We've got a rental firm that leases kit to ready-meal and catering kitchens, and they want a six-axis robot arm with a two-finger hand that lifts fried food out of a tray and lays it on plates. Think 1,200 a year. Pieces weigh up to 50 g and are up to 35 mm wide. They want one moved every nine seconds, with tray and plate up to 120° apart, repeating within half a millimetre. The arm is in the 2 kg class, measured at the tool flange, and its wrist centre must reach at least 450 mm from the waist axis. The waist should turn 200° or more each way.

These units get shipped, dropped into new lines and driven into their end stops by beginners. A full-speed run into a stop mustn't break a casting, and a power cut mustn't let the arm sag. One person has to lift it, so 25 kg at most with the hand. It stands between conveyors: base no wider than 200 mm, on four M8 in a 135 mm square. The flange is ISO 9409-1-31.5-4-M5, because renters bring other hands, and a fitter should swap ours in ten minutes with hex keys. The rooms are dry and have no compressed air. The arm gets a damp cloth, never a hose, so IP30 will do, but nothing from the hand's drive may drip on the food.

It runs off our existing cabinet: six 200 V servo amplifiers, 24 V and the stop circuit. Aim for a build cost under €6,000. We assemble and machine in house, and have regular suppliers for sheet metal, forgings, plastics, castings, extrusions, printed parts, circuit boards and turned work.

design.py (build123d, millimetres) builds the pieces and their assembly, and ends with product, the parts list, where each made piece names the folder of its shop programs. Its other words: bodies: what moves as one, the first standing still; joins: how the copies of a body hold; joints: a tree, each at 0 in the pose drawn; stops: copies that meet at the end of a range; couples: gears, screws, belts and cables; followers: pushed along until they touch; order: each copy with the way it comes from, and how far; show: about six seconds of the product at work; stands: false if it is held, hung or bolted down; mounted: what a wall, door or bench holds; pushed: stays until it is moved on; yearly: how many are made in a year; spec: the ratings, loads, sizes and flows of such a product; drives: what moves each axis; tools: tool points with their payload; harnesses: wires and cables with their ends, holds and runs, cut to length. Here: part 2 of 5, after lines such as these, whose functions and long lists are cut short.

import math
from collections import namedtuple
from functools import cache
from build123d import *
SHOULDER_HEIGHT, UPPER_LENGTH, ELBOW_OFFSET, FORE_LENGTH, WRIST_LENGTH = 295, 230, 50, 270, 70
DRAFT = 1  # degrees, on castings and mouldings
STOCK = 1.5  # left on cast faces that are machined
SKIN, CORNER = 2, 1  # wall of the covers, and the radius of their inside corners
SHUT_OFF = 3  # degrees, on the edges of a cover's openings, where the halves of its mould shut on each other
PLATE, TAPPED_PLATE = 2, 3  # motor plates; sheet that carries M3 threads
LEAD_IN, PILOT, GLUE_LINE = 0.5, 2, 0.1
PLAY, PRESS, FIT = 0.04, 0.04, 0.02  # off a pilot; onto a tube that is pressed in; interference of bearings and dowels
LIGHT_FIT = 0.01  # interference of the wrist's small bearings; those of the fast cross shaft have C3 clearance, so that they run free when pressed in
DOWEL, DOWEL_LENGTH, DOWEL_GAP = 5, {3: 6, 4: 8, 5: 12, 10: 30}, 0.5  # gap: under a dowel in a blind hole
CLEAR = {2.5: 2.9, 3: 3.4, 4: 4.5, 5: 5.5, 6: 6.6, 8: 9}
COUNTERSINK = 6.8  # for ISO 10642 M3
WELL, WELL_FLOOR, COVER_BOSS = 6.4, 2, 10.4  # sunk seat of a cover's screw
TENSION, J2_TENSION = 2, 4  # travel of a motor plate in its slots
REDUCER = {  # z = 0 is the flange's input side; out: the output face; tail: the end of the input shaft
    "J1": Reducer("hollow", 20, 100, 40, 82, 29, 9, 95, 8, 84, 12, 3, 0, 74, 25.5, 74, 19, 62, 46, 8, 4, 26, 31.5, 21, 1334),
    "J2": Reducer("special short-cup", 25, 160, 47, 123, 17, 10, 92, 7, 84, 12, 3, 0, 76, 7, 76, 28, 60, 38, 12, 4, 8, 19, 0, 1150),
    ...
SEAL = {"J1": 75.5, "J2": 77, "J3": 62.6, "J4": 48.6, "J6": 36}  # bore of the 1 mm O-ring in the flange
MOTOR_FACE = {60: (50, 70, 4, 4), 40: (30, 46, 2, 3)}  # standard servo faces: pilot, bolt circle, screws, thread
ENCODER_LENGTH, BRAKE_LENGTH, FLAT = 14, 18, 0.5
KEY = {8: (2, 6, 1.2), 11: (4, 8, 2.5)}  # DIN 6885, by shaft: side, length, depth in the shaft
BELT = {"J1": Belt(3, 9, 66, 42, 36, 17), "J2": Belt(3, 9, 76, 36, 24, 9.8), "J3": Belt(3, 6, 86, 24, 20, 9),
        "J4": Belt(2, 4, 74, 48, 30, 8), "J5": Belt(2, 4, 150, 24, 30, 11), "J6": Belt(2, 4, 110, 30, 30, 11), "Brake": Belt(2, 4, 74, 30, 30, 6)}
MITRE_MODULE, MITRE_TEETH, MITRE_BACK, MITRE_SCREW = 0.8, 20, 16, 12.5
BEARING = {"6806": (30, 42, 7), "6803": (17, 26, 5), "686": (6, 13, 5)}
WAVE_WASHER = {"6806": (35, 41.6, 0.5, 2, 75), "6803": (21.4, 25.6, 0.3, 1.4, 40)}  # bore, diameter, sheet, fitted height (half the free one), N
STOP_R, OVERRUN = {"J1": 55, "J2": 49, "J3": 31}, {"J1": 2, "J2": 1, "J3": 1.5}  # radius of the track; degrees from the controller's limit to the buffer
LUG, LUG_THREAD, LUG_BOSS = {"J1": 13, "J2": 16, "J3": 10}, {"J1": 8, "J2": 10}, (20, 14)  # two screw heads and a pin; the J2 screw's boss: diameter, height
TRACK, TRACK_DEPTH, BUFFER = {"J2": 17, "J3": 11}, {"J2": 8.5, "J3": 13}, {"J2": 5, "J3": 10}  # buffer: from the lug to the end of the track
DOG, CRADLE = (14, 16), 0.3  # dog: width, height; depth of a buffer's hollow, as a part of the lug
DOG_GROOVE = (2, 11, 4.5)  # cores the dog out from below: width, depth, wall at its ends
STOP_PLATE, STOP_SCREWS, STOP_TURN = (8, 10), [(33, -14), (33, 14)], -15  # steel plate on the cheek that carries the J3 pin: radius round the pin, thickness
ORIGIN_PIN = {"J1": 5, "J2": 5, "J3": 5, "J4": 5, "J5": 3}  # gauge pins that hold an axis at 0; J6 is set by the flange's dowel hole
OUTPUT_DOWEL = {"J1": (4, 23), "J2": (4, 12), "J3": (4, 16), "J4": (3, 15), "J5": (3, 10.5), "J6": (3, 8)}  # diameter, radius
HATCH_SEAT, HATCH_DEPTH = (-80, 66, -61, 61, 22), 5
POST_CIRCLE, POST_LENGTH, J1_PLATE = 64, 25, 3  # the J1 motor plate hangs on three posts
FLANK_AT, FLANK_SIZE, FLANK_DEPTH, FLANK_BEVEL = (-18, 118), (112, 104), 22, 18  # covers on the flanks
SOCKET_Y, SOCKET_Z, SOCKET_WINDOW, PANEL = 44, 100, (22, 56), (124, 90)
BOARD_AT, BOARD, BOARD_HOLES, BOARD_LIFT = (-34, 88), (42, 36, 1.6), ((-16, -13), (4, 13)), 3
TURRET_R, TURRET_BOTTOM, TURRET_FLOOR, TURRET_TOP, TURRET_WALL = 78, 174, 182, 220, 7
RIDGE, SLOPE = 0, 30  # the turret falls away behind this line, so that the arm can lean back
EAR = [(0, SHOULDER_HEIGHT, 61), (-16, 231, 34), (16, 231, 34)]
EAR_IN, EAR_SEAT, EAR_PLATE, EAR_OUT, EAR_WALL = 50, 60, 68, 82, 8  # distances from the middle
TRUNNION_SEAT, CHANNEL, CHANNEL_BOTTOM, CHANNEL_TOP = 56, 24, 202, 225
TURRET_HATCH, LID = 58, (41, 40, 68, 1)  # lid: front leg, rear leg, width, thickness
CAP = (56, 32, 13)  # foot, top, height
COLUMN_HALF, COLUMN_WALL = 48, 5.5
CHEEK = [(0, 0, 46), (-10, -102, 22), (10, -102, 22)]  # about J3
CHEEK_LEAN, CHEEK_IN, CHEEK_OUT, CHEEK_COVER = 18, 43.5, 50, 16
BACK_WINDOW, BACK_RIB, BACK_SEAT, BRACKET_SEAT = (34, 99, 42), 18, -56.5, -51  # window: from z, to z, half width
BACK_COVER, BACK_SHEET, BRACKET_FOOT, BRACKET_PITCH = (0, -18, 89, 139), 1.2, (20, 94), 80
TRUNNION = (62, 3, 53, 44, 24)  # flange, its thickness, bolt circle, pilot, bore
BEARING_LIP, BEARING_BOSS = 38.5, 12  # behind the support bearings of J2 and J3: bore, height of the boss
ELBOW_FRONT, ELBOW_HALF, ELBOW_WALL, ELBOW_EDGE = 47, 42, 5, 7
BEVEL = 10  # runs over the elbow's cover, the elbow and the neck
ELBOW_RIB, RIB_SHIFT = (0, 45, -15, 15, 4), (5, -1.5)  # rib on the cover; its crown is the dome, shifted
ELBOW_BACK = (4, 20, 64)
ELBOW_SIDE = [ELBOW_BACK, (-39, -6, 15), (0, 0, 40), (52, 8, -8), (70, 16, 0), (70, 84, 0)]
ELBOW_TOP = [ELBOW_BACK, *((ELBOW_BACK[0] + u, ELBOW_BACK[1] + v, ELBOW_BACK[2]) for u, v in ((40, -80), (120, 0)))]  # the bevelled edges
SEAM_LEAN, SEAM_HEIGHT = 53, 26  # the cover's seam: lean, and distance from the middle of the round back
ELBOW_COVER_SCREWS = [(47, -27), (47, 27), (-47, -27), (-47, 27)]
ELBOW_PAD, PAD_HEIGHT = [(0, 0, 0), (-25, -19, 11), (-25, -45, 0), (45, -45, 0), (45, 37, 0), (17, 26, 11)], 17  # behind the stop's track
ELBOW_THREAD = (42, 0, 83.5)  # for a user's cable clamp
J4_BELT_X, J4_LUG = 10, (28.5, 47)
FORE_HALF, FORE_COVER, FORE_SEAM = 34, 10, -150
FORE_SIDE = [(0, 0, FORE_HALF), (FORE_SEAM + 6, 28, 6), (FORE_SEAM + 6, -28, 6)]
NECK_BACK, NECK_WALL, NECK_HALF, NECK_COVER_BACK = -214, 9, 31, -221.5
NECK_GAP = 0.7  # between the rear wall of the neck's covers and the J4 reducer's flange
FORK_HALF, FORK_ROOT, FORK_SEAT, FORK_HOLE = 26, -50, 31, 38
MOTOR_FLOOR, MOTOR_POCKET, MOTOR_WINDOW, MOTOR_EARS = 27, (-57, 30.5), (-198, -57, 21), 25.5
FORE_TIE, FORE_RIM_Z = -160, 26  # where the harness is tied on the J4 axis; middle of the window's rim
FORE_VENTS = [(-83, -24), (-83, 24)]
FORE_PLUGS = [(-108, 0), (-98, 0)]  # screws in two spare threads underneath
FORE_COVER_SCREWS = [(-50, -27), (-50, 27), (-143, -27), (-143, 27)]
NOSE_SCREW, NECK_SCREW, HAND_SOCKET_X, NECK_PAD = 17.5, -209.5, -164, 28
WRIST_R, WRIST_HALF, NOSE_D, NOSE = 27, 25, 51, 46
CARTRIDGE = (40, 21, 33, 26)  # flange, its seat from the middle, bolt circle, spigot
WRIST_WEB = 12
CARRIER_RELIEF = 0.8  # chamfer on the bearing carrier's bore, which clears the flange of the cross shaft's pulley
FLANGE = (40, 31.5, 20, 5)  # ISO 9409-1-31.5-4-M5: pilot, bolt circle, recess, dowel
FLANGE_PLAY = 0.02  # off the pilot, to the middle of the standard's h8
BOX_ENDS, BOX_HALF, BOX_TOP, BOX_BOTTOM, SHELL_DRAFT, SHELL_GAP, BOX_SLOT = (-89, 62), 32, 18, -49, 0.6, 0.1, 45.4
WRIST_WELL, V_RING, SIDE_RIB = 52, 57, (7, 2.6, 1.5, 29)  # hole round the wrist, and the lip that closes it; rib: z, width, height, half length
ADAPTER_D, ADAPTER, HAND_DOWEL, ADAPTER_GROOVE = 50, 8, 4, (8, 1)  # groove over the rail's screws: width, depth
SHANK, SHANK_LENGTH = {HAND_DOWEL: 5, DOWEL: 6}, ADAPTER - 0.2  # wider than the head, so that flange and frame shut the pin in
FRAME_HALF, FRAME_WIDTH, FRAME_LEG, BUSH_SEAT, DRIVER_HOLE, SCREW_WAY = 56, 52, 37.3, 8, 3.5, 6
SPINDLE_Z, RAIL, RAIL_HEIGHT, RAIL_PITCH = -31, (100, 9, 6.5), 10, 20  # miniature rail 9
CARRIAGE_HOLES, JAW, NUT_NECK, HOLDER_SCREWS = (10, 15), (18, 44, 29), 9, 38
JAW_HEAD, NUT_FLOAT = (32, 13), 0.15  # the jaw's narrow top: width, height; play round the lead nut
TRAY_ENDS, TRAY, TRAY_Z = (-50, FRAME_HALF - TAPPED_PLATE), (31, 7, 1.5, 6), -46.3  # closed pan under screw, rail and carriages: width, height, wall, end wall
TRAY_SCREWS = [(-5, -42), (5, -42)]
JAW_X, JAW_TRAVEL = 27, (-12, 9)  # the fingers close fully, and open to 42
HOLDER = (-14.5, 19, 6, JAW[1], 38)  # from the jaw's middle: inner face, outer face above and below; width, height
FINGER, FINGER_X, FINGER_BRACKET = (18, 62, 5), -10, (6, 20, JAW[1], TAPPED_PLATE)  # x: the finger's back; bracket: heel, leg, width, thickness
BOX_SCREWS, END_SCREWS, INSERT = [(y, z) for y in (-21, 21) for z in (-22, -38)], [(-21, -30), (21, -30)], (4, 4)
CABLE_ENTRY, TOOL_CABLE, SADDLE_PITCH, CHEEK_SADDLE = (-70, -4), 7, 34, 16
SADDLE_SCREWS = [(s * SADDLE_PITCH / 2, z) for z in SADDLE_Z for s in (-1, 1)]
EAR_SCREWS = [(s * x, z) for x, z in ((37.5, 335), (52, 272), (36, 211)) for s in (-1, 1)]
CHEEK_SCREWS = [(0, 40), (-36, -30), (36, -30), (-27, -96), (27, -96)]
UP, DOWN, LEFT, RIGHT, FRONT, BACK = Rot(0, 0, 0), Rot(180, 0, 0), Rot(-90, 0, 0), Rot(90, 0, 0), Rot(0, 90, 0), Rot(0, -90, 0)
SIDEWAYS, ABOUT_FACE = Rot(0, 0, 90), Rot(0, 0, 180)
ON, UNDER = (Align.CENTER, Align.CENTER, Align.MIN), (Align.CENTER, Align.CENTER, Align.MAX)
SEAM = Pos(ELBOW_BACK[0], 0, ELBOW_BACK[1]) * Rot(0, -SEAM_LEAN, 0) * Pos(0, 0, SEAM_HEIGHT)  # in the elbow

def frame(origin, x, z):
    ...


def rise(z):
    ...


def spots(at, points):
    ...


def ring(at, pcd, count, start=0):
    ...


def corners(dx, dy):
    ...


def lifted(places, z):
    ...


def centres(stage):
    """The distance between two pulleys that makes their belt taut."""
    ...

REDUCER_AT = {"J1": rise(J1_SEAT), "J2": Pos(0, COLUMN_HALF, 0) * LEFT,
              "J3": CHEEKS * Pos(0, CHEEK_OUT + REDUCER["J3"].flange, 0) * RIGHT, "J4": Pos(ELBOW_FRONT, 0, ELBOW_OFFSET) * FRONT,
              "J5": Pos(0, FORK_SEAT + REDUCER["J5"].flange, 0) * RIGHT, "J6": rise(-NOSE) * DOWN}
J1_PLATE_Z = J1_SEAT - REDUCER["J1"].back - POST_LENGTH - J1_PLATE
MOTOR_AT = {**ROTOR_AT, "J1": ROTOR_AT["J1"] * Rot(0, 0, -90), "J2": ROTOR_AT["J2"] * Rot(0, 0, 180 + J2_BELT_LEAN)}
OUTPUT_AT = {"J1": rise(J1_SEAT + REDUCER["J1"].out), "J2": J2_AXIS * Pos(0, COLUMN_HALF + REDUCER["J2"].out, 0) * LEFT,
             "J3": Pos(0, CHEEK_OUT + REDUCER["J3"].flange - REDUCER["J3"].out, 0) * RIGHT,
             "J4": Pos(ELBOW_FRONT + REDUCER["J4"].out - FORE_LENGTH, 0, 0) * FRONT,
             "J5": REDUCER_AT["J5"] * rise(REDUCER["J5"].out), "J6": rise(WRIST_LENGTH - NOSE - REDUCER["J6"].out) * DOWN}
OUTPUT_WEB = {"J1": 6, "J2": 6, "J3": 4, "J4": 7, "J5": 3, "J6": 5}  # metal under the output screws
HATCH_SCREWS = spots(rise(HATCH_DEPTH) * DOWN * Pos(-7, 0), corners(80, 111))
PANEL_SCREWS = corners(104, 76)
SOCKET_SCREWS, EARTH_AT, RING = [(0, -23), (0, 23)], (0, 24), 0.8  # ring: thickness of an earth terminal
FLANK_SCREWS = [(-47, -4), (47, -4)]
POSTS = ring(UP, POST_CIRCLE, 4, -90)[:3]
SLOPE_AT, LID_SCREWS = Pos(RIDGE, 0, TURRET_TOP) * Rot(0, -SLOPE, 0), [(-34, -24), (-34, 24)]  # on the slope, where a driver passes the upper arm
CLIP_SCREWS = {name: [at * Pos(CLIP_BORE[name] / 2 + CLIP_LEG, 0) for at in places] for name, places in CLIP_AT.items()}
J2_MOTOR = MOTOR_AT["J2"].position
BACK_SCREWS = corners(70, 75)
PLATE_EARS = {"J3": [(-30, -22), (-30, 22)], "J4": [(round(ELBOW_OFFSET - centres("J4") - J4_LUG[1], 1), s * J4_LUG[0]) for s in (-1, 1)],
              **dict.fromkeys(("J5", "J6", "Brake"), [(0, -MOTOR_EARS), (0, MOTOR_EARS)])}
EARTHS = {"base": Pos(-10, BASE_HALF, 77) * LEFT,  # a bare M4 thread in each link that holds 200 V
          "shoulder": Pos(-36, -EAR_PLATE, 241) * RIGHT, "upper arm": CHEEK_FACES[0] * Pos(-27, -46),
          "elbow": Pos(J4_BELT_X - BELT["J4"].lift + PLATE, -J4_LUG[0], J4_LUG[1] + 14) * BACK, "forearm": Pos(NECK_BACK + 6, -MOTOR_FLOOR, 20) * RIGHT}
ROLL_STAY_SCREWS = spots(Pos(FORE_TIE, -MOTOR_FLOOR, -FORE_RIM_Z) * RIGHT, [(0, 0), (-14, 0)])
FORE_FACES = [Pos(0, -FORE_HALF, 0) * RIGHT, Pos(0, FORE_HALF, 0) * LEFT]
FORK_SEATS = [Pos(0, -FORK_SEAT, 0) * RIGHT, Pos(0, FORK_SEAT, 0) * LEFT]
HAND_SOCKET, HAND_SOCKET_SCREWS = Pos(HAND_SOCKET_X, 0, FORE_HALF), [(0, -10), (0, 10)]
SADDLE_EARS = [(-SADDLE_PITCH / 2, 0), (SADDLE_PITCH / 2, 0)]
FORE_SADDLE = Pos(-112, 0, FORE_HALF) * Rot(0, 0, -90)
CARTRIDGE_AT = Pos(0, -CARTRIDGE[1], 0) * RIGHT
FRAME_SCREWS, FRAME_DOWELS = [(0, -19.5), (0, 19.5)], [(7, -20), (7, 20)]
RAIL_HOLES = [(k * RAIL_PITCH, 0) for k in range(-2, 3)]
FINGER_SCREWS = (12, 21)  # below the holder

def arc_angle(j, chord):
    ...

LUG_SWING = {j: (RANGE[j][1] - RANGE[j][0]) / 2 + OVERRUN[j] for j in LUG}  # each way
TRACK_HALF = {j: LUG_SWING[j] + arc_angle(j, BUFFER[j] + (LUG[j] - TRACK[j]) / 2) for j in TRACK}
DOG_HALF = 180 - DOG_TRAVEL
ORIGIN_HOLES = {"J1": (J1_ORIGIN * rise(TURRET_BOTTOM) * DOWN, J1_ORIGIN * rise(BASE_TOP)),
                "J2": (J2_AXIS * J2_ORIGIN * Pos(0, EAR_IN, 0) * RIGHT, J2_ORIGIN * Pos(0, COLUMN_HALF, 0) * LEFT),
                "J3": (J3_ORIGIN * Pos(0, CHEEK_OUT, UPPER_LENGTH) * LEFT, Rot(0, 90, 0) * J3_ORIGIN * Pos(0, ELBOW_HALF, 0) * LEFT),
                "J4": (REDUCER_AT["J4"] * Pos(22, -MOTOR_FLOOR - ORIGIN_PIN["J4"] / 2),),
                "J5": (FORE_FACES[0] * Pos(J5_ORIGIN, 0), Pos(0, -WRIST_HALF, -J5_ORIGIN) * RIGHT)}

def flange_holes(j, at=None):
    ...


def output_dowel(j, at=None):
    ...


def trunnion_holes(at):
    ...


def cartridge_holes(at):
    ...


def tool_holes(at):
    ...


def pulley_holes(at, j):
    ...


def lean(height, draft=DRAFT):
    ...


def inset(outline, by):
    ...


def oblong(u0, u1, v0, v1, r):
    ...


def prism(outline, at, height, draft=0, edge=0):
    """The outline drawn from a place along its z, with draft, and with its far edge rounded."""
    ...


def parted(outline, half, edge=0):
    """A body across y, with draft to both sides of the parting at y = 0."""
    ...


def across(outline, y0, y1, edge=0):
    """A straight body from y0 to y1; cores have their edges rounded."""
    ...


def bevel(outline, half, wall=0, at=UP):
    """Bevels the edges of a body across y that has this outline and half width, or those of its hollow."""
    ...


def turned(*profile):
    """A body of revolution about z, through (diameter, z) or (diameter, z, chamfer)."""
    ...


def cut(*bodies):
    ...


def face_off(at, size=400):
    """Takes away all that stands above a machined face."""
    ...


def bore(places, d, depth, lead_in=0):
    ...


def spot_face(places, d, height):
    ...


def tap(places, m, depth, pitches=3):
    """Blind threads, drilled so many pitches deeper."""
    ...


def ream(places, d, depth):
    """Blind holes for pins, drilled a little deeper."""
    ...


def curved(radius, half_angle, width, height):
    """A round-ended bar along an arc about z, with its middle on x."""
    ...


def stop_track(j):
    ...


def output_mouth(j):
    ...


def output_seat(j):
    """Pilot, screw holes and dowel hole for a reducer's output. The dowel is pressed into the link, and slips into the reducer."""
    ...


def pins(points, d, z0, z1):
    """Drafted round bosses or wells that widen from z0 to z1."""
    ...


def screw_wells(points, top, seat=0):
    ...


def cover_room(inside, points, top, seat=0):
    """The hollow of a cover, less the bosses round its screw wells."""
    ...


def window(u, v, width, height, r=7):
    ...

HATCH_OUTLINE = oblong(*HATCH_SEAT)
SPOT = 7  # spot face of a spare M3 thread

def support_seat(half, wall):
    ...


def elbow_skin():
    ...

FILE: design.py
@cache
def elbow_room():
    inner, drum, web = ELBOW_HALF - ELBOW_WALL, REDUCER["J3"].front_d / 2, OUTPUT_AT["J3"].position.Y
    with BuildPart() as room:
        add(across(inset(ELBOW_SIDE[:4], ELBOW_WALL) + [(70, 21, 0), (70, 79, 0)], -inner, inner, 3))
        bevel(ELBOW_TOP, ELBOW_HALF, ELBOW_WALL)
        face_off(Pos(ELBOW_FRONT - 9, 0, 0) * FRONT)
        face_off(SEAM * rise(6))
        cut(across([(0, 0, drum + 5)], web - OUTPUT_WEB["J3"] - STOCK, 60), across([(0, 0, 26)], -60, BEARING_BOSS - ELBOW_HALF))
        cut(across(ELBOW_PAD, -60, PAD_HEIGHT - ELBOW_HALF))
        for u, v in ELBOW_COVER_SCREWS:
            cut(prism(window(u + math.copysign(8, u), v + math.copysign(5, v), 26, 20, 5), SEAM * rise(-11), 20))
        for at in (Pos(lug.position) * FRONT for lug in ELBOW_LUGS):  # lugs for the J4 motor plate and the earth screw
            cut(prism([(0, 0, 6)], at * rise(-STOCK), 10 + STOCK))
            cut(prism(window(2, math.copysign(5, at.position.Y), 18, 20, 3), at * rise(1), 9))
        add(across([(0, 0, BEARING_LIP / 2 - STOCK)], -50, 0))
        add(prism([(0, 0, REDUCER["J4"].back_d / 2 - STOCK)], REDUCER_AT["J4"] * rise(-12), 20))
    return room.part


DISH, DISH_DEPTH = REDUCER["J3"].front_d + 2, ELBOW_HALF - output_mouth("J3").position.Y  # milled in floor and wall


def elbow_dish():
    """The hollow in the left side into which the J3 reducer reaches, as cast."""
    return prism([(0, 0, DISH / 2 - STOCK)], Pos(0, ELBOW_HALF, 0) * RIGHT, DISH_DEPTH - STOCK, 2)


@cache
def elbow_casting():
    with BuildPart() as casting:
        add(elbow_skin())
        cut(elbow_room(), elbow_dish())
    return casting.part


J4_LUGS = [at * rise(PLATE) * DOWN for at in spots(MOTOR_AT["J4"], PLATE_EARS["J4"])]
ELBOW_LUGS, LUG_FACE, WEB_FACE = [*J4_LUGS, EARTHS["elbow"]], 13, BEARING_LIP - 0.5


def make_elbow():
    with BuildPart() as elbow:
        add(elbow_casting())
        face_off(REDUCER_AT["J4"])
        face_off(SEAM)
        support_seat(ELBOW_HALF, PAD_HEIGHT)
        spot_face([output_mouth("J3")], DISH, DISH_DEPTH)
        spot_face([OUTPUT_AT["J3"] * rise(OUTPUT_WEB["J3"])], WEB_FACE, 3)
        output_seat("J3")
        bore([REDUCER_AT["J4"]], REDUCER["J4"].back_d, 10, 0.3)
        tap(flange_holes("J4"), 3, 10)
        spot_face(ELBOW_LUGS, LUG_FACE, 3)
        bore(ELBOW_LUGS, 4, 11)
        tap(spots(SEAM, ELBOW_COVER_SCREWS), 3, 7)
        stop_track("J3")
        ream(ORIGIN_HOLES["J3"][1:], ORIGIN_PIN["J3"], 8)
        ream(ORIGIN_HOLES["J4"], ORIGIN_PIN["J4"], 10)
        spot_face([Pos(ELBOW_THREAD)], SPOT, 2)
        tap([Pos(ELBOW_THREAD)], 3, 5)
    return elbow.part


# ---------------------------------------------------------------- forearm
@cache
def forearm_skin():
    with BuildPart() as skin:
        add(parted(FORE_SIDE, FORE_HALF + STOCK))
        add(parted(oblong(NECK_BACK - STOCK - 0.5, FORE_SEAM + 10, -NECK_HALF, NECK_HALF, 2), MOTOR_FLOOR + STOCK))
        add(parted(oblong(FORE_SEAM - NECK_PAD, FORE_SEAM + 6, -FORE_HALF - STOCK, FORE_HALF + STOCK, 1.5), NECK_PAD / 2))
    return skin.part


def fork_outline(stock=0):
    return oblong(FORK_ROOT + stock, 60, stock - FORK_HALF, FORK_HALF - stock, 9)


@cache
def forearm_room():
    x0, x1, half = MOTOR_WINDOW
    with BuildPart() as room:
        add(across(oblong(NECK_BACK + NECK_WALL, x1, -26, 26, 4), -19, 19))
        add(across(oblong(FORE_SEAM + 8, x1 - 12, -29, 29, 4), -17, 17))
        add(across(oblong(x0, x1, -half, half, 4), -40, 40))
        add(prism(fork_outline(STOCK), rise(-40), 80))
        add(prism([(0, 0, FORK_HOLE / 2)], Pos(x1 - 2, 0, 0) * FRONT, 15))
    return room.part


@cache
def forearm_casting():
    with BuildPart() as casting:
        add(forearm_skin())
        cut(forearm_room())
    return casting.part


POCKET_OUTLINES = [oblong(-137, MOTOR_POCKET[0], -MOTOR_POCKET[1], MOTOR_POCKET[1], 5.5), oblong(-170, -120, -22.5, 22.5, 5.5), oblong(-240, FORE_SEAM, -50, 50, 5.5)]
PLUG_SEATS = spots(rise(0.5 - FORE_HALF) * DOWN, FORE_PLUGS)
FORK_FACE, HAND_SOCKET_HOLE = REDUCER["J5"].od + 1, 13


def make_forearm():
    r = REDUCER["J5"]
    with BuildPart() as forearm:
        add(forearm_casting())
        for face in (*FORE_FACES, Pos(NECK_BACK, 0, 0) * BACK, HAND_SOCKET):
            face_off(face, 500)
        cut(prism(fork_outline(), rise(-40), 80))
        for face, seat in zip(FORE_FACES, FORK_SEATS):
            floor = face * rise(MOTOR_FLOOR - FORE_HALF)
            for outline in POCKET_OUTLINES:
                cut(prism(outline, floor, 10))
            spot_face([seat], FORK_FACE, 5)
            bore([seat], r.front_d, 6, LEAD_IN)
            bore(flange_holes("J5", seat), r.m, 6)
            tap(spots(face, FORE_COVER_SCREWS), 3, 7)
            tap([floor * Pos(NECK_SCREW, 0)], 3, 7)
        tap([at for j in ("J5", "J6", "Brake") for at in spots(MOTOR_AT[j], PLATE_EARS[j])] + ROLL_STAY_SCREWS, 3, 7)
        tap([EARTHS["forearm"]], 4, 9)
        output_seat("J4")
        bore([OUTPUT_AT["J4"] * DOWN], REDUCER["J4"].bore - 1, OUTPUT_WEB["J4"])
        bore(ORIGIN_HOLES["J5"][:1], ORIGIN_PIN["J5"], 10)
        bore([HAND_SOCKET], HAND_SOCKET_HOLE, 10)
        bore(spots(HAND_SOCKET, HAND_SOCKET_SCREWS) + spots(FORE_SADDLE, SADDLE_EARS) + PLUG_SEATS, 3, 10)
        spot_face(PLUG_SEATS, SPOT, 2)
    return forearm.part


# ---------------------------------------------------------------- wrist
@cache
def wrist_casting():
    with BuildPart() as casting:
        with Locations(DOWN):
            Cylinder(NOSE_D / 2, NOSE + 5, align=ON)
        add(parted(oblong(-40, 40, -NOSE - STOCK - 0.5, 10, 2), 30), mode=Mode.INTERSECT)
        add(parted([(0, 0, WRIST_R)], WRIST_HALF + STOCK))
    return casting.part


# The mitre gears run in 4 g of food-grade grease. O-rings at the nose and the cartridge, and sealed bearings on the cross shaft, close their room.
WRIST_RECESS, GEAR_ROOM, SEAL_CORNER, GREASE_PORT = REDUCER["J5"].front_d + 1, 20, 1.4, Pos(STOCK - WRIST_R, 0, 0) * BACK
PORT_FACE = 10


def make_wrist_housing():
    r = REDUCER["J6"]
    with BuildPart() as housing:
        add(wrist_casting())
        for face in (REDUCER_AT["J6"], Pos(0, WRIST_HALF, 0) * LEFT, Pos(0, -WRIST_HALF, 0) * RIGHT):
            face_off(face)
        spot_face([output_mouth("J5"), CARTRIDGE_AT], WRIST_RECESS, 10)
        bore([CARTRIDGE_AT], CARTRIDGE[3], CARTRIDGE[1] + WRIST_WEB, SEAL_CORNER)
        spot_face([GREASE_PORT], PORT_FACE, 3)
        bore([GREASE_PORT], 4, WRIST_R / 2)
        output_seat("J5")
        tap(cartridge_holes(CARTRIDGE_AT), 2.5, 6)
        bore([REDUCER_AT["J6"]], r.back_d, r.back + 0.5, LEAD_IN)
        bore([REDUCER_AT["J6"]], GEAR_ROOM, NOSE)
        tap(flange_holes("J6"), r.m, 8)
        ream(ORIGIN_HOLES["J5"][1:], ORIGIN_PIN["J5"], 4)
    return housing.part


# ---------------------------------------------------------------- moulded covers: the rim lies on z = 0
def flank_body(wall):
    (width, height), depth = FLANK_SIZE, FLANK_DEPTH - wall
    half = width / 2 - 0.4 * wall
    with BuildPart() as body:
        add(prism(inset(window(0, 0, width, height, 5), wall), UP, depth, DRAFT, 4 - wall))
        for s in (-1, 1):
            with BuildSketch(Plane.XZ):
                Polygon(*[(s * (half + 2), depth - FLANK_BEVEL - 2), (s * (half + 2), depth + 2), (s * (half - FLANK_BEVEL - 2), depth + 2)][::s], align=None)
            extrude(amount=height, both=True, mode=Mode.SUBTRACT)
    return body.part


@cache
def base_cover_skin():
    with BuildPart() as panels:  # sunk panels in the face and in both bevels
        for u, width in ((0, 66), (-47, 12), (47, 12)):
            add(prism(window(u, 3, width, 82, 2), rise(FLANK_DEPTH + 1) * DOWN, FLANK_DEPTH - 2, 2))
        cut(flank_body(1))
    with BuildPart() as skin:
        add(flank_body(0))
        cut(panels.part)
        screw_wells(FLANK_SCREWS, FLANK_DEPTH)
    return skin.part


def make_base_cover():
    with BuildPart() as inside:
        add(flank_body(SKIN + 0.8))
        fillet(inside.faces().filter_by(GeomType.PLANE).filter_by(lambda face: 0.5 < face.normal_at().Z < 0.9).edges(), CORNER)  # round the bevels
    with BuildPart() as cover:
        add(base_cover_skin())
        cut(cover_room(inside.part, FLANK_SCREWS, FLANK_DEPTH))
    return cover.part


EAR_FACE = [(u, v - SHOULDER_HEIGHT, r) for u, v, r in EAR]


def on_ear(points):
    return [(u, v - SHOULDER_HEIGHT) for u, v in points]


@cache
def shoulder_cover_skin():
    depth = EAR_OUT - EAR_PLATE
    with BuildPart() as skin:
        add(prism(EAR_FACE, UP, depth, DRAFT, 3.5))
        screw_wells(on_ear(EAR_SCREWS), depth)
        cut(*pins(on_ear(SADDLE_SCREWS), CLEAR[3], 0, depth))
    return skin.part


def make_shoulder_cover():
    depth = EAR_OUT - EAR_PLATE
    with BuildPart() as room:
        add(cover_room(prism(inset(EAR_FACE, SKIN), UP, depth - SKIN, DRAFT, 1.5), on_ear(EAR_SCREWS), depth))
        cut(*pins(on_ear(SADDLE_SCREWS), 9, 0, depth))
    with BuildPart() as cover:
        add(shoulder_cover_skin())
        cut(room.part)
    return cover.part


CHEEK_SEAT = (27.5, -55), (24.5, -77)
CHEEK_SADDLE_SCREWS = [(s * SADDLE_PITCH / 2, CHEEK_SADDLE) for s in (-1, 1)]


@cache
def cheek_cover_skin():
    with BuildPart() as skin:
        add(prism(CHEEK, UP, CHEEK_COVER, DRAFT, 9))
        add(prism([(*p, 4) for p in CHEEK_SADDLE_SCREWS], rise(CHEEK_COVER), 1.5, 15))  # pad for a cable saddle
        screw_wells(CHEEK_SCREWS, CHEEK_COVER)
        for s in (-1, 1):  # sunk seats for tie mounts
            cut(prism([(s * u, v, 2) for u, v in CHEEK_SEAT], rise(CHEEK_COVER - 0.8), 1, -10))
        cut(*pins(CHEEK_SADDLE_SCREWS, 2.2, CHEEK_COVER - 8, CHEEK_COVER + 2))
    return skin.part


def make_cheek_cover():
    with BuildPart() as room:
        add(cover_room(prism(inset(CHEEK, SKIN), UP, CHEEK_COVER - SKIN, DRAFT, 7), CHEEK_SCREWS, CHEEK_COVER))
        cut(*pins(CHEEK_SADDLE_SCREWS, 6, CHEEK_COVER - 8, CHEEK_COVER))
    with BuildPart() as cover:
        add(cheek_cover_skin())
        cut(room.part)
    return cover.part


def elbow_dome(wall):
    radius, half, (u, v) = ELBOW_BACK[2] - 0.3 - wall, ELBOW_HALF - wall, RIB_SHIFT
    with BuildPart() as rib:
        add(across([(u, v - SEAM_HEIGHT, radius)], -50, 50))
        add(prism(inset(oblong(*ELBOW_RIB), wall), UP, 50, DRAFT), mode=Mode.INTERSECT)
    with BuildPart() as dome:
        add(across([(0, -SEAM_HEIGHT, radius)], -50, 50))
        with BuildSketch(Plane.YZ):
            Polygon((half + lean(100), -100), (half - lean(50), 50), (lean(50) - half, 50), (-half - lean(100), -100), align=None)
        extrude(amount=80, both=True, mode=Mode.INTERSECT)
        bevel([(0, -SEAM_HEIGHT, ELBOW_BACK[2])], ELBOW_HALF, wall)
        face_off(DOWN)
        if wall:
            fillet(dome.faces().filter_by(GeomType.CONE).edges().filter_by_position(Axis.Z, BEVEL, radius), CORNER)
        add(rib.part)
    return dome.part


@cache
def elbow_cover_skin():
    with BuildPart() as skin:
        add(elbow_dome(0))
        screw_wells(ELBOW_COVER_SCREWS, 30)
    return skin.part


def make_elbow_cover():
    with BuildPart() as cover:
        add(elbow_cover_skin())
        cut(cover_room(elbow_dome(SKIN), ELBOW_COVER_SCREWS, 30))
    return cover.part


FORE_RIM = inset(FORE_SIDE, 0.5)


@cache
def forearm_cover_skin():
    with BuildPart() as skin:
        add(prism(FORE_RIM, UP, FORE_COVER, DRAFT, 5))
        screw_wells(FORE_COVER_SCREWS, FORE_COVER)
        screw_wells([(NOSE_SCREW, 0)], FORE_COVER, 1)
        cut(*pins(FORE_VENTS, 2.2, 0, FORE_COVER + 1))
    return skin.part


def make_forearm_cover():
    inside = prism(inset(FORE_RIM, SKIN), UP, FORE_COVER - SKIN, DRAFT, 3)
    with BuildPart() as cover:
        add(forearm_cover_skin())
        cut(cover_room(cover_room(inside, FORE_COVER_SCREWS, FORE_COVER), [(NOSE_SCREW, 0)], FORE_COVER, 1))
        cut(prism(window(FORE_SEAM, 0, 12, 32, 1), UP, 3, 5))  # the brake belt passes here
    return cover.part


NECK_RIM = oblong(NECK_COVER_BACK, -100, -60, 60, 1)
NECK_FRONT = oblong(-270, FORE_SEAM - 1 + lean(ELBOW_HALF, SHUT_OFF), -70, 70, 0)  # the open end leans for the mould's shut-off


def neck_body(wall):
    side = oblong(-270, -100, -FORE_HALF, FORE_HALF, 20)
    with BuildPart() as body:
        add(prism(inset(side, wall), UP, ELBOW_HALF - wall, DRAFT))
        bevel(side, ELBOW_HALF, wall, LEFT)
    return body.part


@cache
def neck_cover_skin():
    with BuildPart() as skin:
        add(neck_body(0))
        add(prism(NECK_RIM, UP, 50, 0.5), mode=Mode.INTERSECT)
        add(prism(NECK_FRONT, UP, 50, SHUT_OFF), mode=Mode.INTERSECT)
        screw_wells([(NECK_SCREW, 0)], ELBOW_HALF, MOTOR_FLOOR)
    return skin.part


def neck_openings():
    """In the rear wall, which turns round the reducer's flange, and round the casting's pads."""
    return [prism([(0, 0, REDUCER["J4"].od / 2 + NECK_GAP)], Pos(NECK_COVER_BACK + 2 * SKIN, 0) * BACK, 40),
            prism(oblong(FORE_SEAM - NECK_PAD - 1.1, -100, -70, 70, 0), UP, NECK_PAD / 2 + 0.3, SHUT_OFF)]


def make_neck_cover():
    with BuildPart() as inside:
        add(neck_body(SKIN))
        add(prism(oblong(NECK_COVER_BACK + SKIN, -100, -60, 60, 1), UP, 50, 0.5), mode=Mode.INTERSECT)
        fillet(inside.edges().filter_by_position(Axis.Z, SKIN, ELBOW_HALF).filter_by_position(Axis.X, NECK_COVER_BACK, FORE_SEAM), CORNER)
    with BuildPart() as cover:
        add(neck_cover_skin())
        cut(cover_room(inside.part, [(NECK_SCREW, 0)], ELBOW_HALF, MOTOR_FLOOR))
        cut(*neck_openings())
    return cover.part


# ---------------------------------------------------------------- hand shells: cups that meet on the tool axis
SHELL_AT = {"motor": frame((-SHELL_GAP, 0, 0), (0, -1, 0), (-1, 0, 0)), "end": frame((SHELL_GAP, 0, 0), (0, 1, 0), (1, 0, 0))}
SHELL_SEAT = FRAME_HALF - SHELL_GAP  # each bears on a leg of the frame
SHELL_DEPTH = {"motor": -BOX_ENDS[0], "end": BOX_ENDS[1]}
SHELL_RIM = oblong(-BOX_HALF, BOX_HALF, BOX_BOTTOM, BOX_TOP, 4)
ENTRY_HOLE = 16.2  # for an M12 socket with an M16 x 1.5 body
CLIP_HOLE, CLIP_HOLE_AT = 6, SHELL_AT["end"].inverse() * CLIP_SCREWS["Hand clip"][0]  # for the insert that holds the clip's screw
ENTRY_AT = frame((-BOX_HALF + lean(CABLE_ENTRY[0], SHELL_DRAFT), CABLE_ENTRY[1], -CABLE_ENTRY[0]), (0, 0, 1), (-1, 0, 0))  # in the motor shell


@cache
def shell_skin(end):
    depth = SHELL_DEPTH[end]
    with BuildPart() as skin:
        add(prism(SHELL_RIM, UP, depth, SHELL_DRAFT, 2.5))
        level, width, height, length = SIDE_RIB
        add(prism(window(-BOX_HALF if end == "end" else BOX_HALF, level, 2 * height, width, 0.8), UP, length, SHELL_DRAFT))
        if end == "end":  # ledge under the cable
            add(prism(oblong(BOX_HALF - 8, BOX_HALF + 12, BOX_TOP - 18, BOX_TOP - 5, 3.5), UP, depth - 3, SHELL_DRAFT, 2))
            fillet(skin.edges(Select.NEW).filter_by_position(Axis.Z, SKIN, depth - 10), CORNER / 2)
        else:  # grooves in the sides, at the closed end
            for u, v in ((s * BOX_HALF, v) for s in (-1, 1) for v in (BOX_TOP - 9, BOX_BOTTOM + 11)):
                cut(*pins([(u, v)], 2.6, depth - 26, depth + 1))
            screw_wells(BOX_SCREWS, depth, SHELL_SEAT)
    return skin.part


def shell_openings():
    """The well for the wrist, and the slot for the jaws."""
    length = JAW_X + JAW_TRAVEL[1] + JAW[0] / 2 + 1
    half = BOX_SLOT / 2 + lean(length, SHUT_OFF)
    return [across([(0, 0, WRIST_WELL / 2)], BOX_TOP - 5, BOX_TOP + 30), prism(oblong(-half, half, BOX_BOTTOM - 30, BOX_BOTTOM + 8, 0), UP, length, SHUT_OFF)]

def shell(end):
    depth = SHELL_DEPTH[end]
    with BuildPart() as cup:
        add(shell_skin(end))
        cut(cover_room(prism(inset(SHELL_RIM, SKIN), UP, depth - SKIN, SHELL_DRAFT, CORNER), END_SCREWS if end == "end" else BOX_SCREWS, depth, SHELL_SEAT))
        cut(*shell_openings())
        if end == "end":
            cut(prism(oblong(BOX_HALF - 8, BOX_HALF + 10, BOX_TOP - 16, BOX_TOP - 7, 1.5), UP, depth - 3 - SKIN, SHELL_DRAFT, 0.8))
            bore([CLIP_HOLE_AT * rise(1)], CLIP_HOLE, SKIN + 1.5)
            spot_face(spots(rise(SHELL_SEAT), END_SCREWS), *INSERT)  # screwed on from inside
        else:
            bore([ENTRY_AT * rise(1)], ENTRY_HOLE, SKIN + 1.5)
    return cup.part


def make_hand_motor_shell():
    return shell("motor")


def make_hand_end_shell():
    return shell("end")


# ---------------------------------------------------------------- moulded buffers: the joint's axis is z
def cradle(j, turn):
    """Ends a bar that lies toward x with a hollow face, for the lug at this angle."""
    lug = Rot(0, 0, turn) * Pos(STOP_R[j], 0)
    spot_face([lug], LUG[j], 20)
    face_off(lug * (LEFT if turn > 0 else RIGHT) * rise((CRADLE - 0.5) * LUG[j]), 40)


@cache
def stop_dog_skin():
    with BuildPart() as skin:
        add(curved(STOP_R["J1"], DOG_HALF, *DOG))
        for side in (-1, 1):
            cradle("J1", side * DOG_HALF)
    return skin.part


def make_stop_dog():
    width, depth, end_wall = DOG_GROOVE
    with BuildPart() as dog:
        add(stop_dog_skin())
        cut(curved(STOP_R["J1"], DOG_HALF - arc_angle("J1", (LUG["J1"] + width) / 2 + end_wall), width, depth))
    return dog.part


@cache
def make_buffer(j):
    """Its round back fills the end of the track; turned over, it fits the other end."""
    half = (TRACK_HALF[j] - LUG_SWING[j]) / 2
    with BuildPart() as buffer:
        add(curved(STOP_R[j], half, TRACK[j], TRACK_DEPTH[j]))
        cradle(j, -half)
    return buffer.part


# ---------------------------------------------------------------- turned and milled pieces
TRUNNION_FLAT = STOP_R["J3"] - STOP_PLATE[0] - 0.3  # beside the J3 stop's plate


def make_trunnion():
    flange, thick, _, pilot, hole = TRUNNION
    journal, _, width = BEARING["6806"]
    shoulder = TRUNNION_SEAT - COLUMN_HALF
    with BuildPart() as trunnion:
        add(turned((hole, thick, 2), (flange, thick, 0.5), (flange, 0), (pilot - PLAY, 0), (pilot - PLAY, 2 - shoulder, 0.5), (journal + 3.5, 2 - shoulder),
                   (journal + 3.5, -shoulder), (journal + FIT, -shoulder), (journal + FIT, -shoulder - width, 0.5), (hole, -shoulder - width, 1.5)))
        bore(trunnion_holes(rise(thick)), CLEAR[3], thick)
        face_off(Pos(TRUNNION_FLAT, 0) * FRONT)
    return trunnion.part


NIPPLE_SEAT, CAP_HOLE, CAP_ROOM = 7, 6.2, 46


def make_shoulder_cap():
    foot, top, height = CAP
    with BuildPart() as cap:
        add(turned((CAP_ROOM, 0), (foot, 0), (foot, 3), (top, height), (17, height, 0.5), (17, NIPPLE_SEAT), (CAP_HOLE, NIPPLE_SEAT), (CAP_HOLE, 4.5), (CAP_ROOM, 4.5)))
    return cap.part


TUBE_BORE = {"J1": 17, "J4": 10.5}


def cable_tube(j, length):  # lines the spinning bore of a hollow reducer
    seat, hole = REDUCER[j].bore - 1, TUBE_BORE[j]
    with BuildPart() as tube:
        add(turned((hole, 2, 1), (seat + 4, 2, 0.3), (seat + 4, 0), (seat + PRESS, 0), (seat + PRESS, 1 - OUTPUT_WEB[j]),
                   (seat - 0.5, -OUTPUT_WEB[j]), (seat - 0.5, -length, 0.3), (hole, -length, 0.5)))
    return tube.part


def make_waist_tube():
    return cable_tube("J1", 74)


def make_roll_tube():
    return cable_tube("J4", 62)


CARTRIDGE_FLANGE, CARTRIDGE_SHOULDER, CARTRIDGE_END, CROSS_SHAFT = 4, 19.5, 12, (9.5, 41)
CROSS_FLATS = [(CROSS_SHAFT[0], MITRE_BACK - 1), (CARTRIDGE[1] + CARTRIDGE_END + 3, CROSS_SHAFT[1])]


def make_cartridge():  # carries the cross shaft, and the wrist on its right side
    (flange, _, _, spigot), thick = CARTRIDGE, CARTRIDGE_FLANGE
    journal, seat, width = BEARING["6803"][0] + LIGHT_FIT, BEARING["686"][1] - LIGHT_FIT, BEARING["686"][2]
    with BuildPart() as cartridge:
        add(turned((seat, -width, 0.3), (spigot - PLAY, -width, 0.5), (spigot - PLAY, 0), (flange, 0), (flange, thick, 0.3), (CARTRIDGE_SHOULDER, thick), (CARTRIDGE_SHOULDER, 6),
                   (journal, 6), (journal, CARTRIDGE_END, 0.5), (seat, CARTRIDGE_END, 0.3), (seat, CARTRIDGE_END - width), (seat - 2, CARTRIDGE_END - width),
                   (seat - 2, 0), (seat, 0)))
        bore(cartridge_holes(rise(thick)), CLEAR[2.5], thick)
        bore(cartridge_holes(rise(thick)), 5, 2.5)
    return cartridge.part


def make_bearing_carrier():
    r, seat, floor = REDUCER["J5"], BEARING["6803"][1], 1 + WAVE_WASHER["6803"][3]
    with BuildPart() as carrier:
        add(turned((seat, -4.5, 0.5), (r.front_d - PLAY, -4.5, 0.5), (r.front_d - PLAY, 0), (r.od, 0), (r.od, r.flange, 0.3), (seat - 4, r.flange, CARRIER_RELIEF), (seat - 4, floor), (seat, floor)))
        holes = flange_holes("J5", rise(r.flange))
        bore(holes, CLEAR[r.m], r.flange)
        bore(holes, 5, r.m)
        bore([Pos(NOSE_SCREW, 0, r.flange)], 3, 10)
    return carrier.part


def screw_sides(shaft):
    return [UP] if shaft in KEY else [UP, SIDEWAYS]


def flats(shaft, z0, z1):
    """Flats for the set screws, the first toward +x."""
    cut(*(side * across(oblong(shaft / 2 - FLAT, shaft, z0, z1, 0), -shaft, shaft) for side in screw_sides(shaft)))


def key_seat(shaft, z=0):
    """The floor of the keyway, opposite the flat."""
    return Pos(KEY[shaft][2] - shaft / 2, 0, z) * BACK


def hub_seat(shaft, z0, z1, middle):
    flats(shaft, z0, z1)
    if shaft in KEY:
        cut(key_seat(shaft, middle) * make_key(shaft))


def make_cross_shaft():
    d, collar = BEARING["686"][0], CARTRIDGE[1] + CARTRIDGE_END
    with BuildPart() as shaft:
        add(turned((0, CROSS_SHAFT[0]), (d, CROSS_SHAFT[0], 0.3), (d, collar), (d + 2, collar), (d + 2, collar + 2), (d, collar + 2), (d, CROSS_SHAFT[1], 0.3), (0, CROSS_SHAFT[1])))
        for ends in CROSS_FLATS:
            flats(d, *ends)
    return shaft.part


FLANGE_DOWEL = Pos(FLANGE[1] / 2, 0)


def make_tool_flange():
    pilot, _, recess, dowel = FLANGE
    seat = OUTPUT_AT["J6"].position.Z
    with BuildPart() as flange:
        add(turned((0, seat + 2), (pilot - FLANGE_PLAY, seat + 2, 0.5), (pilot - FLANGE_PLAY, 0, 0.5), (0, 0)))
        bore([DOWN], recess, seat - OUTPUT_WEB["J6"], LEAD_IN)
        output_seat("J6")
        bore(tool_holes(DOWN), 5, 20)
        bore([FLANGE_DOWEL * DOWN], dowel, 20)
    return flange.part


def make_hand_adapter():  # mates with ISO 9409-1-31.5-4-M5
    _, _, recess, dowel = FLANGE
    below = rise(-ADAPTER) * DOWN
    with BuildPart() as adapter:
        add(turned((0, 3), (recess - PLAY, 3, 0.5), (recess - PLAY, 0), (ADAPTER_D, 0, 0.5), (ADAPTER_D, -ADAPTER, 0.5), (0, -ADAPTER)))
        with Locations(below):
            Box(ADAPTER_D + 2, *ADAPTER_GROOVE, align=UNDER, mode=Mode.SUBTRACT)
        bore(tool_holes(below), CLEAR[5], ADAPTER)
        bore(tool_holes(below), 9.5, 5.5)
        bore([FLANGE_DOWEL], SHANK[dowel] - FIT, ADAPTER)
        bore(spots(below, FRAME_SCREWS), 4, ADAPTER)
        bore(spots(below, FRAME_DOWELS[:1]), HAND_DOWEL - FIT, ADAPTER)
        bore(spots(below, FRAME_DOWELS[1:]), SHANK[HAND_DOWEL] - FIT, ADAPTER)
    return adapter.part


SPINDLE_IN_JAW, JAW_SCREW_SEAT, JAW_ARCH = SPINDLE_Z + ADAPTER + TAPPED_PLATE + RAIL_HEIGHT, -17.5, TRAY[0] + 1
JAW_SLOT = NUT_NECK / 2 - SPINDLE_IN_JAW
HOLDER_HOLES = [(0, -HOLDER_SCREWS / 2), (0, HOLDER_SCREWS / 2)]
HOLDER_SIDE = [(HOLDER[0], 0, 0), (HOLDER[1], 0, 0), (HOLDER[2], HOLDER[4], 0), (HOLDER[0], HOLDER[4], 0)]


def make_jaw():  # its two legs pass beside the drip tray
    length, width, height = JAW
    below = rise(-height) * DOWN
    with BuildPart() as jaw:
        Box(length, width, height, align=UNDER)
        Box(length, NUT_NECK, JAW_SLOT, align=UNDER, mode=Mode.SUBTRACT)
        with Locations(rise(JAW_SCREW_SEAT)):
            Box(length, JAW_ARCH, height, align=UNDER, mode=Mode.SUBTRACT)
        with Locations((0, -width / 2), (0, width / 2)):  # ways for the driver of the end shell's screws
            Box(length, width - JAW_HEAD[0], JAW_HEAD[1], align=UNDER, mode=Mode.SUBTRACT)
        bore(spots(below, corners(*CARRIAGE_HOLES)), CLEAR[3], height)
        tap(spots(below, HOLDER_HOLES), 3, 7)
    return jaw.part


TRAY_OUTLINE = oblong(*TRAY_ENDS, -TRAY[0] / 2, TRAY[0] / 2, 0)
TRAY_BASIN = oblong(TRAY_ENDS[0] + TRAY[2], TRAY_ENDS[1] - TRAY[3], TRAY[2] - TRAY[0] / 2, TRAY[0] / 2 - TRAY[2], 4.5)
TRAY_THREADS = [Pos(TRAY_ENDS[1], y, z - TRAY_Z) * FRONT for y, z in TRAY_SCREWS]


def make_drip_tray():  # one piece with walls all round, so that nothing runs off when the hand tilts
    _, height, wall, end_wall = TRAY
    with BuildPart() as tray:
        add(prism(TRAY_OUTLINE, UP, height))
        cut(prism(TRAY_BASIN, rise(wall), height))
        bore(TRAY_THREADS, 3, end_wall + 1)
    return tray.part


def make_finger_holder():  # solid, so that it holds no dirt and keeps the screws' preload
    *_, width, height = HOLDER
    with BuildPart() as holder:
        add(across(HOLDER_SIDE, -width / 2, width / 2))
        bore(spots(rise(height), HOLDER_HOLES), CLEAR[3], height)
    return holder.part


# ---------------------------------------------------------------- sheet metal: the flat face lies on z = 0
def fold(at, width, thick, angle=90):
    """Adds a bend upward, of inner radius one thickness, from the y axis of a place; gives the place of the leg."""
    hinge = Pos(0, 0, 2 * thick)
    with BuildPart() as bend:
        with BuildSketch(Plane.YZ):
            Rectangle(width, thick, align=(Align.CENTER, Align.MIN))
        revolve(axis=Axis(hinge.position, (0, -1, 0)), revolution_arc=angle)
    add(at * bend.part)
    return at * hinge * Rot(0, -angle, 0) * hinge.inverse()


def pierce(places, d, travel=0):
    """Holes, or slots along x, through sheet that stands on these places."""
    outline = [(-travel / 2, 0, d / 2), (travel / 2, 0, d / 2)] if travel else [(0, 0, d / 2)]
    cut(*(prism(outline, at, 5) for at in places))


def motor_holes(at, size):
    _, pcd, count, _ = MOTOR_FACE[size]
    return ring(at, pcd, count, 45)


def motor_seat(at, size):
    pierce([at], MOTOR_FACE[size][0] + 0.3)
    pierce(motor_holes(at, size), CLEAR[MOTOR_FACE[size][3]])


def make_stop_plate():  # its origin is on the J3 axis
    radius, thick = STOP_PLATE
    with BuildPart() as plate:
        add(prism([(STOP_R["J3"], 0, radius), (*STOP_SCREWS[0], 5), (STOP_SCREWS[0][0], 0, radius - 1), (*STOP_SCREWS[1], 5)], UP, thick))
        bore([Pos(STOP_R["J3"], 0, thick)], LUG["J3"] - FIT, thick)
        bore(spots(rise(thick), STOP_SCREWS), CLEAR[4], thick)
    return plate.part


BOTTOM_AT = rise(HATCH_DEPTH) * DOWN


def make_bottom_plate():
    with BuildPart() as plate:
        add(prism(inset(HATCH_OUTLINE, 0.5), UP, PLATE))
        pierce([BOTTOM_AT.inverse() * at for at in HATCH_SCREWS], CLEAR[4])
    return plate.part


SOCKET_BODY = (13, 38)


def make_connector_panel():
    with BuildPart() as panel:
        add(prism(window(0, 0, *PANEL, 5), UP, TAPPED_PLATE))
        pierce(spots(UP, PANEL_SCREWS), CLEAR[4])
        pierce(spots(UP, [EARTH_AT]), 4)
        for s in (-1, 1):
            cut(prism(inset(window(s * SOCKET_Y, 0, *SOCKET_BODY, 1), -0.3), UP, TAPPED_PLATE))
            pierce(spots(Pos(s * SOCKET_Y, 0), SOCKET_SCREWS), 3)
    return panel.part


LID_BEND = lean(LID[3], SLOPE / 2)  # from the ridge to each end of the bend
LID_AT = Pos(RIDGE + LID_BEND, 0, TURRET_TOP + LID[3]) * Rot(0, 180, 0)


def make_turret_lid():
    front, rear, width, thick = LID
    half = width / 2
    with BuildPart() as lid:
        add(prism([(0, half, 0), (4 - front, half - 7, 7), (4 - front, 7 - half, 7), (0, -half, 0)], UP, thick))
        leg = fold(UP, width, thick, SLOPE)
        add(prism([(0, -half, 0), (rear - 7, 7 - half, 7), (rear - 7, half - 7, 7), (0, half, 0)], leg, thick))
        pierce(spots(leg, [(-x - LID_BEND, y) for x, y in LID_SCREWS]), CLEAR[3])
    return lid.part


def make_back_cover():
    with BuildPart() as cover:
        add(prism(window(*BACK_COVER), UP, BACK_SHEET))
        pierce(spots(UP, BACK_SCREWS), CLEAR[3])
    return cover.part


def make_waist_motor_plate():
    motor, reach = -round(centres("J1"), 2), POST_CIRCLE / 2
    with BuildPart() as plate:
        add(prism([(reach, 0, 9), (0, reach, 9), (motor - 24, 27, 6), (motor - 24, -27, 6), (0, -reach, 9)], UP, J1_PLATE))
        motor_seat(Pos(motor, 0), 60)
        pierce([UP], 22)
        pierce([Pos(at.position) for at in POSTS], CLEAR[4], TENSION)
    return plate.part


STAY_AT, STAY_TIE = Pos(8, 0, J1_PLATE_Z) * Rot(0, 180, 0), 28


def make_cable_stay():  # holds the harness on the J1 axis
    screw, neck = STAY_AT.position.X - POST_CIRCLE / 2, J1_PLATE_Z - 2 * PLATE - STAY_TIE
    with BuildPart() as stay:
        add(prism([(0, 7, 0), (screw, 0, 7), (0, -7, 0)], UP, PLATE))
        leg = fold(UP, 14, PLATE)
        add(prism([(0, -7, 0), (neck + 5, -5, 2), (neck + 5, 5, 2), (0, 7, 0)], leg, PLATE))
        pierce([Pos(screw, 0)], CLEAR[4])
        pierce(spots(leg, [(neck, -7), (neck, 7)]), 5)  # neck for the tie
    return stay.part


ROLL_STAY_AT = frame((FORE_TIE, -MOTOR_FLOOR - PLATE, -7), (0, 0, 1), (0, 1, 0))


def make_roll_stay():  # holds the harness on the J4 axis
    screws, axis = [(ROLL_STAY_AT.inverse() * at).position for at in ROLL_STAY_SCREWS], MOTOR_FLOOR - PLATE
    with BuildPart() as stay:
        add(prism([(0, 7, 0), (screws[0].X, 2, 5), (screws[1].X, screws[1].Y, 5), (-6, -7, 0), (0, -7, 0)], UP, PLATE))
        leg = fold(UP, 14, PLATE)
        add(prism([(0, -7, 0), (axis + 2, -5, 2), (axis + 2, 5, 2), (0, 7, 0)], leg, PLATE))
        pierce([Pos(p.X, p.Y) for p in screws], CLEAR[3])
        pierce([leg * Pos(axis - 6, 0) * SIDEWAYS], 4, 3)  # slot for the tie
    return stay.part


ELBOW_STAY_AT = frame((J4_BELT_X - BELT["J4"].lift - POST_LENGTH, 0, ELBOW_OFFSET + 6.5), (0, 0, -1), (-1, 0, 0))  # on the ends of the two posts
ELBOW_STAY_SCREWS = [(ELBOW_STAY_AT.position.Z - J4_LUG[1], s * J4_LUG[0]) for s in (-1, 1)]
TIE_NECK, ELBOW_TIES = (9, 7), {"J3": 25, "J4": 7}  # neck: length, width; its place on the tab, and on the leg


def make_elbow_stay():  # the J3 wires are tied to its tab, the J4 wires on their axis to its leg; a head keeps the ties on each neck
    (length, width), (screw, tab) = TIE_NECK, ELBOW_STAY_SCREWS[1]
    with BuildPart() as stay:
        add(prism(oblong(-9, 0, -15, 15, 0), UP, PLATE))
        for u, v in ELBOW_STAY_SCREWS:
            add(prism([(-4.5, math.copysign(15, v), 4.5), (u, v, 5.5)], UP, PLATE))
        for at, neck in ((Pos(screw, tab), ELBOW_TIES["J3"] - screw), (fold(UP, width + 4, PLATE), ELBOW_TIES["J4"])):
            end, half = neck + length / 2 + 1.5, width / 2 + 2
            add(prism([(0, -half, 0), (end, 1 - half, 1), (end, half - 1, 1), (0, half, 0)], at, PLATE))
            cut(*(prism(window(neck, s * half, length, 4, 1), at, PLATE) for s in (-1, 1)))
        pierce(spots(UP, ELBOW_STAY_SCREWS), CLEAR[4])
    return stay.part


BRACKET_AT = MOTOR_AT["J2"] * frame((0, 0, PLATE), (0, 1, 0), (0, 0, -1))


def make_shoulder_motor_bracket():
    edge, (foot, span) = round(J2_MOTOR.X - BRACKET_SEAT - PLATE, 2), BRACKET_FOOT
    with BuildPart() as bracket:
        add(prism([(edge, 30, 0), (-25, 25, 5), (-25, -25, 5), (edge, -30, 0)], UP, PLATE))
        motor_seat(UP, 60)
        leg = fold(Pos(edge, 0), 60, PLATE)
        add(prism(oblong(0, foot, -span / 2, span / 2, 5), leg, PLATE))
        pierce([leg * Pos(13 - PLATE, s * BRACKET_PITCH / 2) * Rot(0, 0, 90) for s in (-1, 1)], CLEAR[4], J2_TENSION)
    return bracket.part


def motor_plate(j, m, ear):
    (u, v), _ = PLATE_EARS[j]
    with BuildPart() as plate:
        add(prism(oblong(min(u, -20.5), 20.5, -20.5, 20.5, 4.5), UP, PLATE))
        add(prism(window(u, 0, 2 * ear + TENSION, 2 * (ear - v), ear - 0.1), UP, PLATE))
        motor_seat(UP, 40)
        pierce(spots(UP, PLATE_EARS[j]), CLEAR[m], TENSION)
    return plate.part


def make_elbow_motor_plate():
    return motor_plate("J3", 4, 6)


def make_roll_motor_plate():
    with BuildPart() as plate:
        add(motor_plate("J4", 4, 5))
        pierce([Pos(-round(centres("J4")), 0)], 30)  # round the driven pulley's screws
    return plate.part


def make_wrist_motor_plate():
    return motor_plate("J5", 3, 4.2)


def make_hand_frame():
    flat_half, half, leg_start = FRAME_HALF - 2 * TAPPED_PLATE, FRAME_WIDTH / 2, -ADAPTER - 2 * TAPPED_PLATE
    with BuildPart() as hand_frame:
        Box(2 * flat_half, FRAME_WIDTH, TAPPED_PLATE, align=ON)
        pierce(spots(UP, FRAME_SCREWS), CLEAR[4])
        pierce(spots(UP, FRAME_DOWELS), HAND_DOWEL + FIT)
        pierce(spots(UP, RAIL_HOLES), 3)
        for turn, middle, small, outer, fixings, fixing in ((UP, BUSH_SEAT, DRIVER_HOLE, CLEAR[3], TRAY_SCREWS, CLEAR[3]),  # bush and driver holes
                                                            (ABOUT_FACE, 22.3, CLEAR[2.5], SCREW_WAY, BOX_SCREWS, 3)):  # NEMA 11 face
            leg, end = fold(turn * Pos(flat_half, 0), FRAME_WIDTH, TAPPED_PLATE), FRAME_LEG - 2 * TAPPED_PLATE
            add(prism([(0, -half, 0), (end - 4, 4 - half, 4), (end - 4, half - 4, 4), (0, half, 0)], leg, TAPPED_PLATE))
            spindle = leg * Pos(leg_start - SPINDLE_Z, 0)
            pierce([spindle], middle)
            pierce(spots(spindle, corners(23, 23)), small)
            pierce(spots(leg, [(leg_start - z, y) for y, z in END_SCREWS]), outer)
            pierce(spots(leg, [(leg_start - z, y) for y, z in fixings]), fixing)
    return hand_frame.part


def make_finger_bracket():
    heel, length, width, thick = FINGER_BRACKET
    edge, half = -FINGER_X - 2 * thick, FINGER[0] / 2
    with BuildPart() as bracket:
        add(prism(oblong(-heel, edge, -width / 2, width / 2, 3), UP, thick))
        leg = fold(Pos(edge, 0), FINGER[0], thick)
        add(prism([(0, -half, 0), (length - 3, 3 - half, 3), (length - 3, half - 3, 3), (0, half, 0)], leg, thick))
        pierce(spots(UP, HOLDER_HOLES), CLEAR[3])
        pierce(spots(leg, [(z - 2 * thick, 0) for z in FINGER_SCREWS]), 3)
    return bracket.part


def make_finger():
    width, length, thick = FINGER
    with BuildPart() as finger:
        add(prism([(3, width / 2 - 2, 2), (3, 2 - width / 2, 2), (length - 1, 6 - width / 2, 5), (length - 1, width / 2 - 6, 5)], UP, thick))
        with Locations(*[(z, 0, thick) for z in FINGER_SCREWS]):
            CounterSinkHole(CLEAR[3] / 2, COUNTERSINK / 2, counter_sink_angle=90)
    return finger.part


def make_battery_board():
    with BuildPart() as board:
        Box(*BOARD, align=ON)
        pierce(spots(UP, BOARD_HOLES), 3.2)
    return board.part


# ---------------------------------------------------------------- bought: reducers
def seal_height(j):
    return REDUCER[j].flange - 0.4 if REDUCER[j].sunk < 0 else 0.4


def spline_circle(j):
    return round(2.54 * REDUCER[j].size, 1)


def housing_threads(j):
    """Tapped holes in a reducer's housing: places, thread, depth."""
    return {"J1": ([at * rise(-REDUCER[j].back) * DOWN for at in POSTS], 4, 10), "J5": ([Pos(NOSE_SCREW, 0) * DOWN], 3, 3.5)}.get(j, ([], 0, 0))


def output_threads(j):
    r = REDUCER[j]
    return ring(UP, r.out_pcd, r.out_screws), r.out_m, min(7, r.face + 0.5)


def input_threads(j):
    return pulley_holes(rise(-REDUCER[j].tail) * DOWN, j), 3, 5.6


def make_reducer_housing(j):
    """Circular spline, outer ring of the crossed roller bearing and input cover."""
    r = REDUCER[j]
    with BuildPart() as housing:
        Cylinder(r.od / 2, r.flange, align=ON)
        add(turned((0, 0), (r.front_d - PLAY, 0), (r.front_d - PLAY, r.out - 3, 0.5), (0, r.out - 3)))
        if r.back:
            add(turned((0, 0), (r.back_d - PLAY, 0), (r.back_d - PLAY, -r.back, 0.5), (0, -r.back)))
        bore([rise(r.out)], r.out_d + 0.1, r.face + 0.1)
        bore([rise(r.out - r.face)], spline_circle(j) + 0.2, r.cup + 0.2)
        bore([rise(r.out)], r.shaft + 0.1, r.out + r.back)
        holes = flange_holes(j, rise(r.flange))
        bore(holes, CLEAR[r.m], r.flange)
        if r.sunk:
            bore(holes if r.sunk > 0 else lifted(holes, r.m - r.flange), 2 * r.m - 0.2, r.m)
        if j in SEAL:
            low, high = seal_height(j) - 0.4, seal_height(j) + 0.4
            cut(turned((SEAL[j] - 0.3, low), (SEAL[j] + 2.3, low), (SEAL[j] + 2.3, high), (SEAL[j] - 0.3, high)))
        if housing_threads(j)[0]:
            bore(*housing_threads(j))
        if j == "J3":  # notch for a boss of the cheek's cover
            spot_face(spots(UP, CHEEK_SCREWS[:1]), COVER_BOSS + 1.2, r.flange)
    return housing.part


def make_reducer_output(j):
    """Output flange and flexspline; the face lies on z = 0."""
    r = REDUCER[j]
    cup, mouth = spline_circle(j), -r.face - r.cup
    hole, dowel = r.shaft + 0.1 if r.bore else 3, OUTPUT_DOWEL[j][0]
    with BuildPart() as output:
        add(turned((hole, 0), (r.out_d - PLAY, 0, 0.5), (r.out_d - PLAY, -r.face), (cup - 8, -r.face), (cup - 8, -r.face - 0.2), (cup, -r.face - 0.2), (cup, mouth),
                   (cup - 1.6, mouth), (cup - 1.6, -r.face - 0.8), (hole, -r.face - 0.8)))
        bore(*output_threads(j))
        bore([output_dowel(j, UP)], dowel + FIT, DOWEL_LENGTH[dowel] / 2 + DOWEL_GAP)
    return output.part
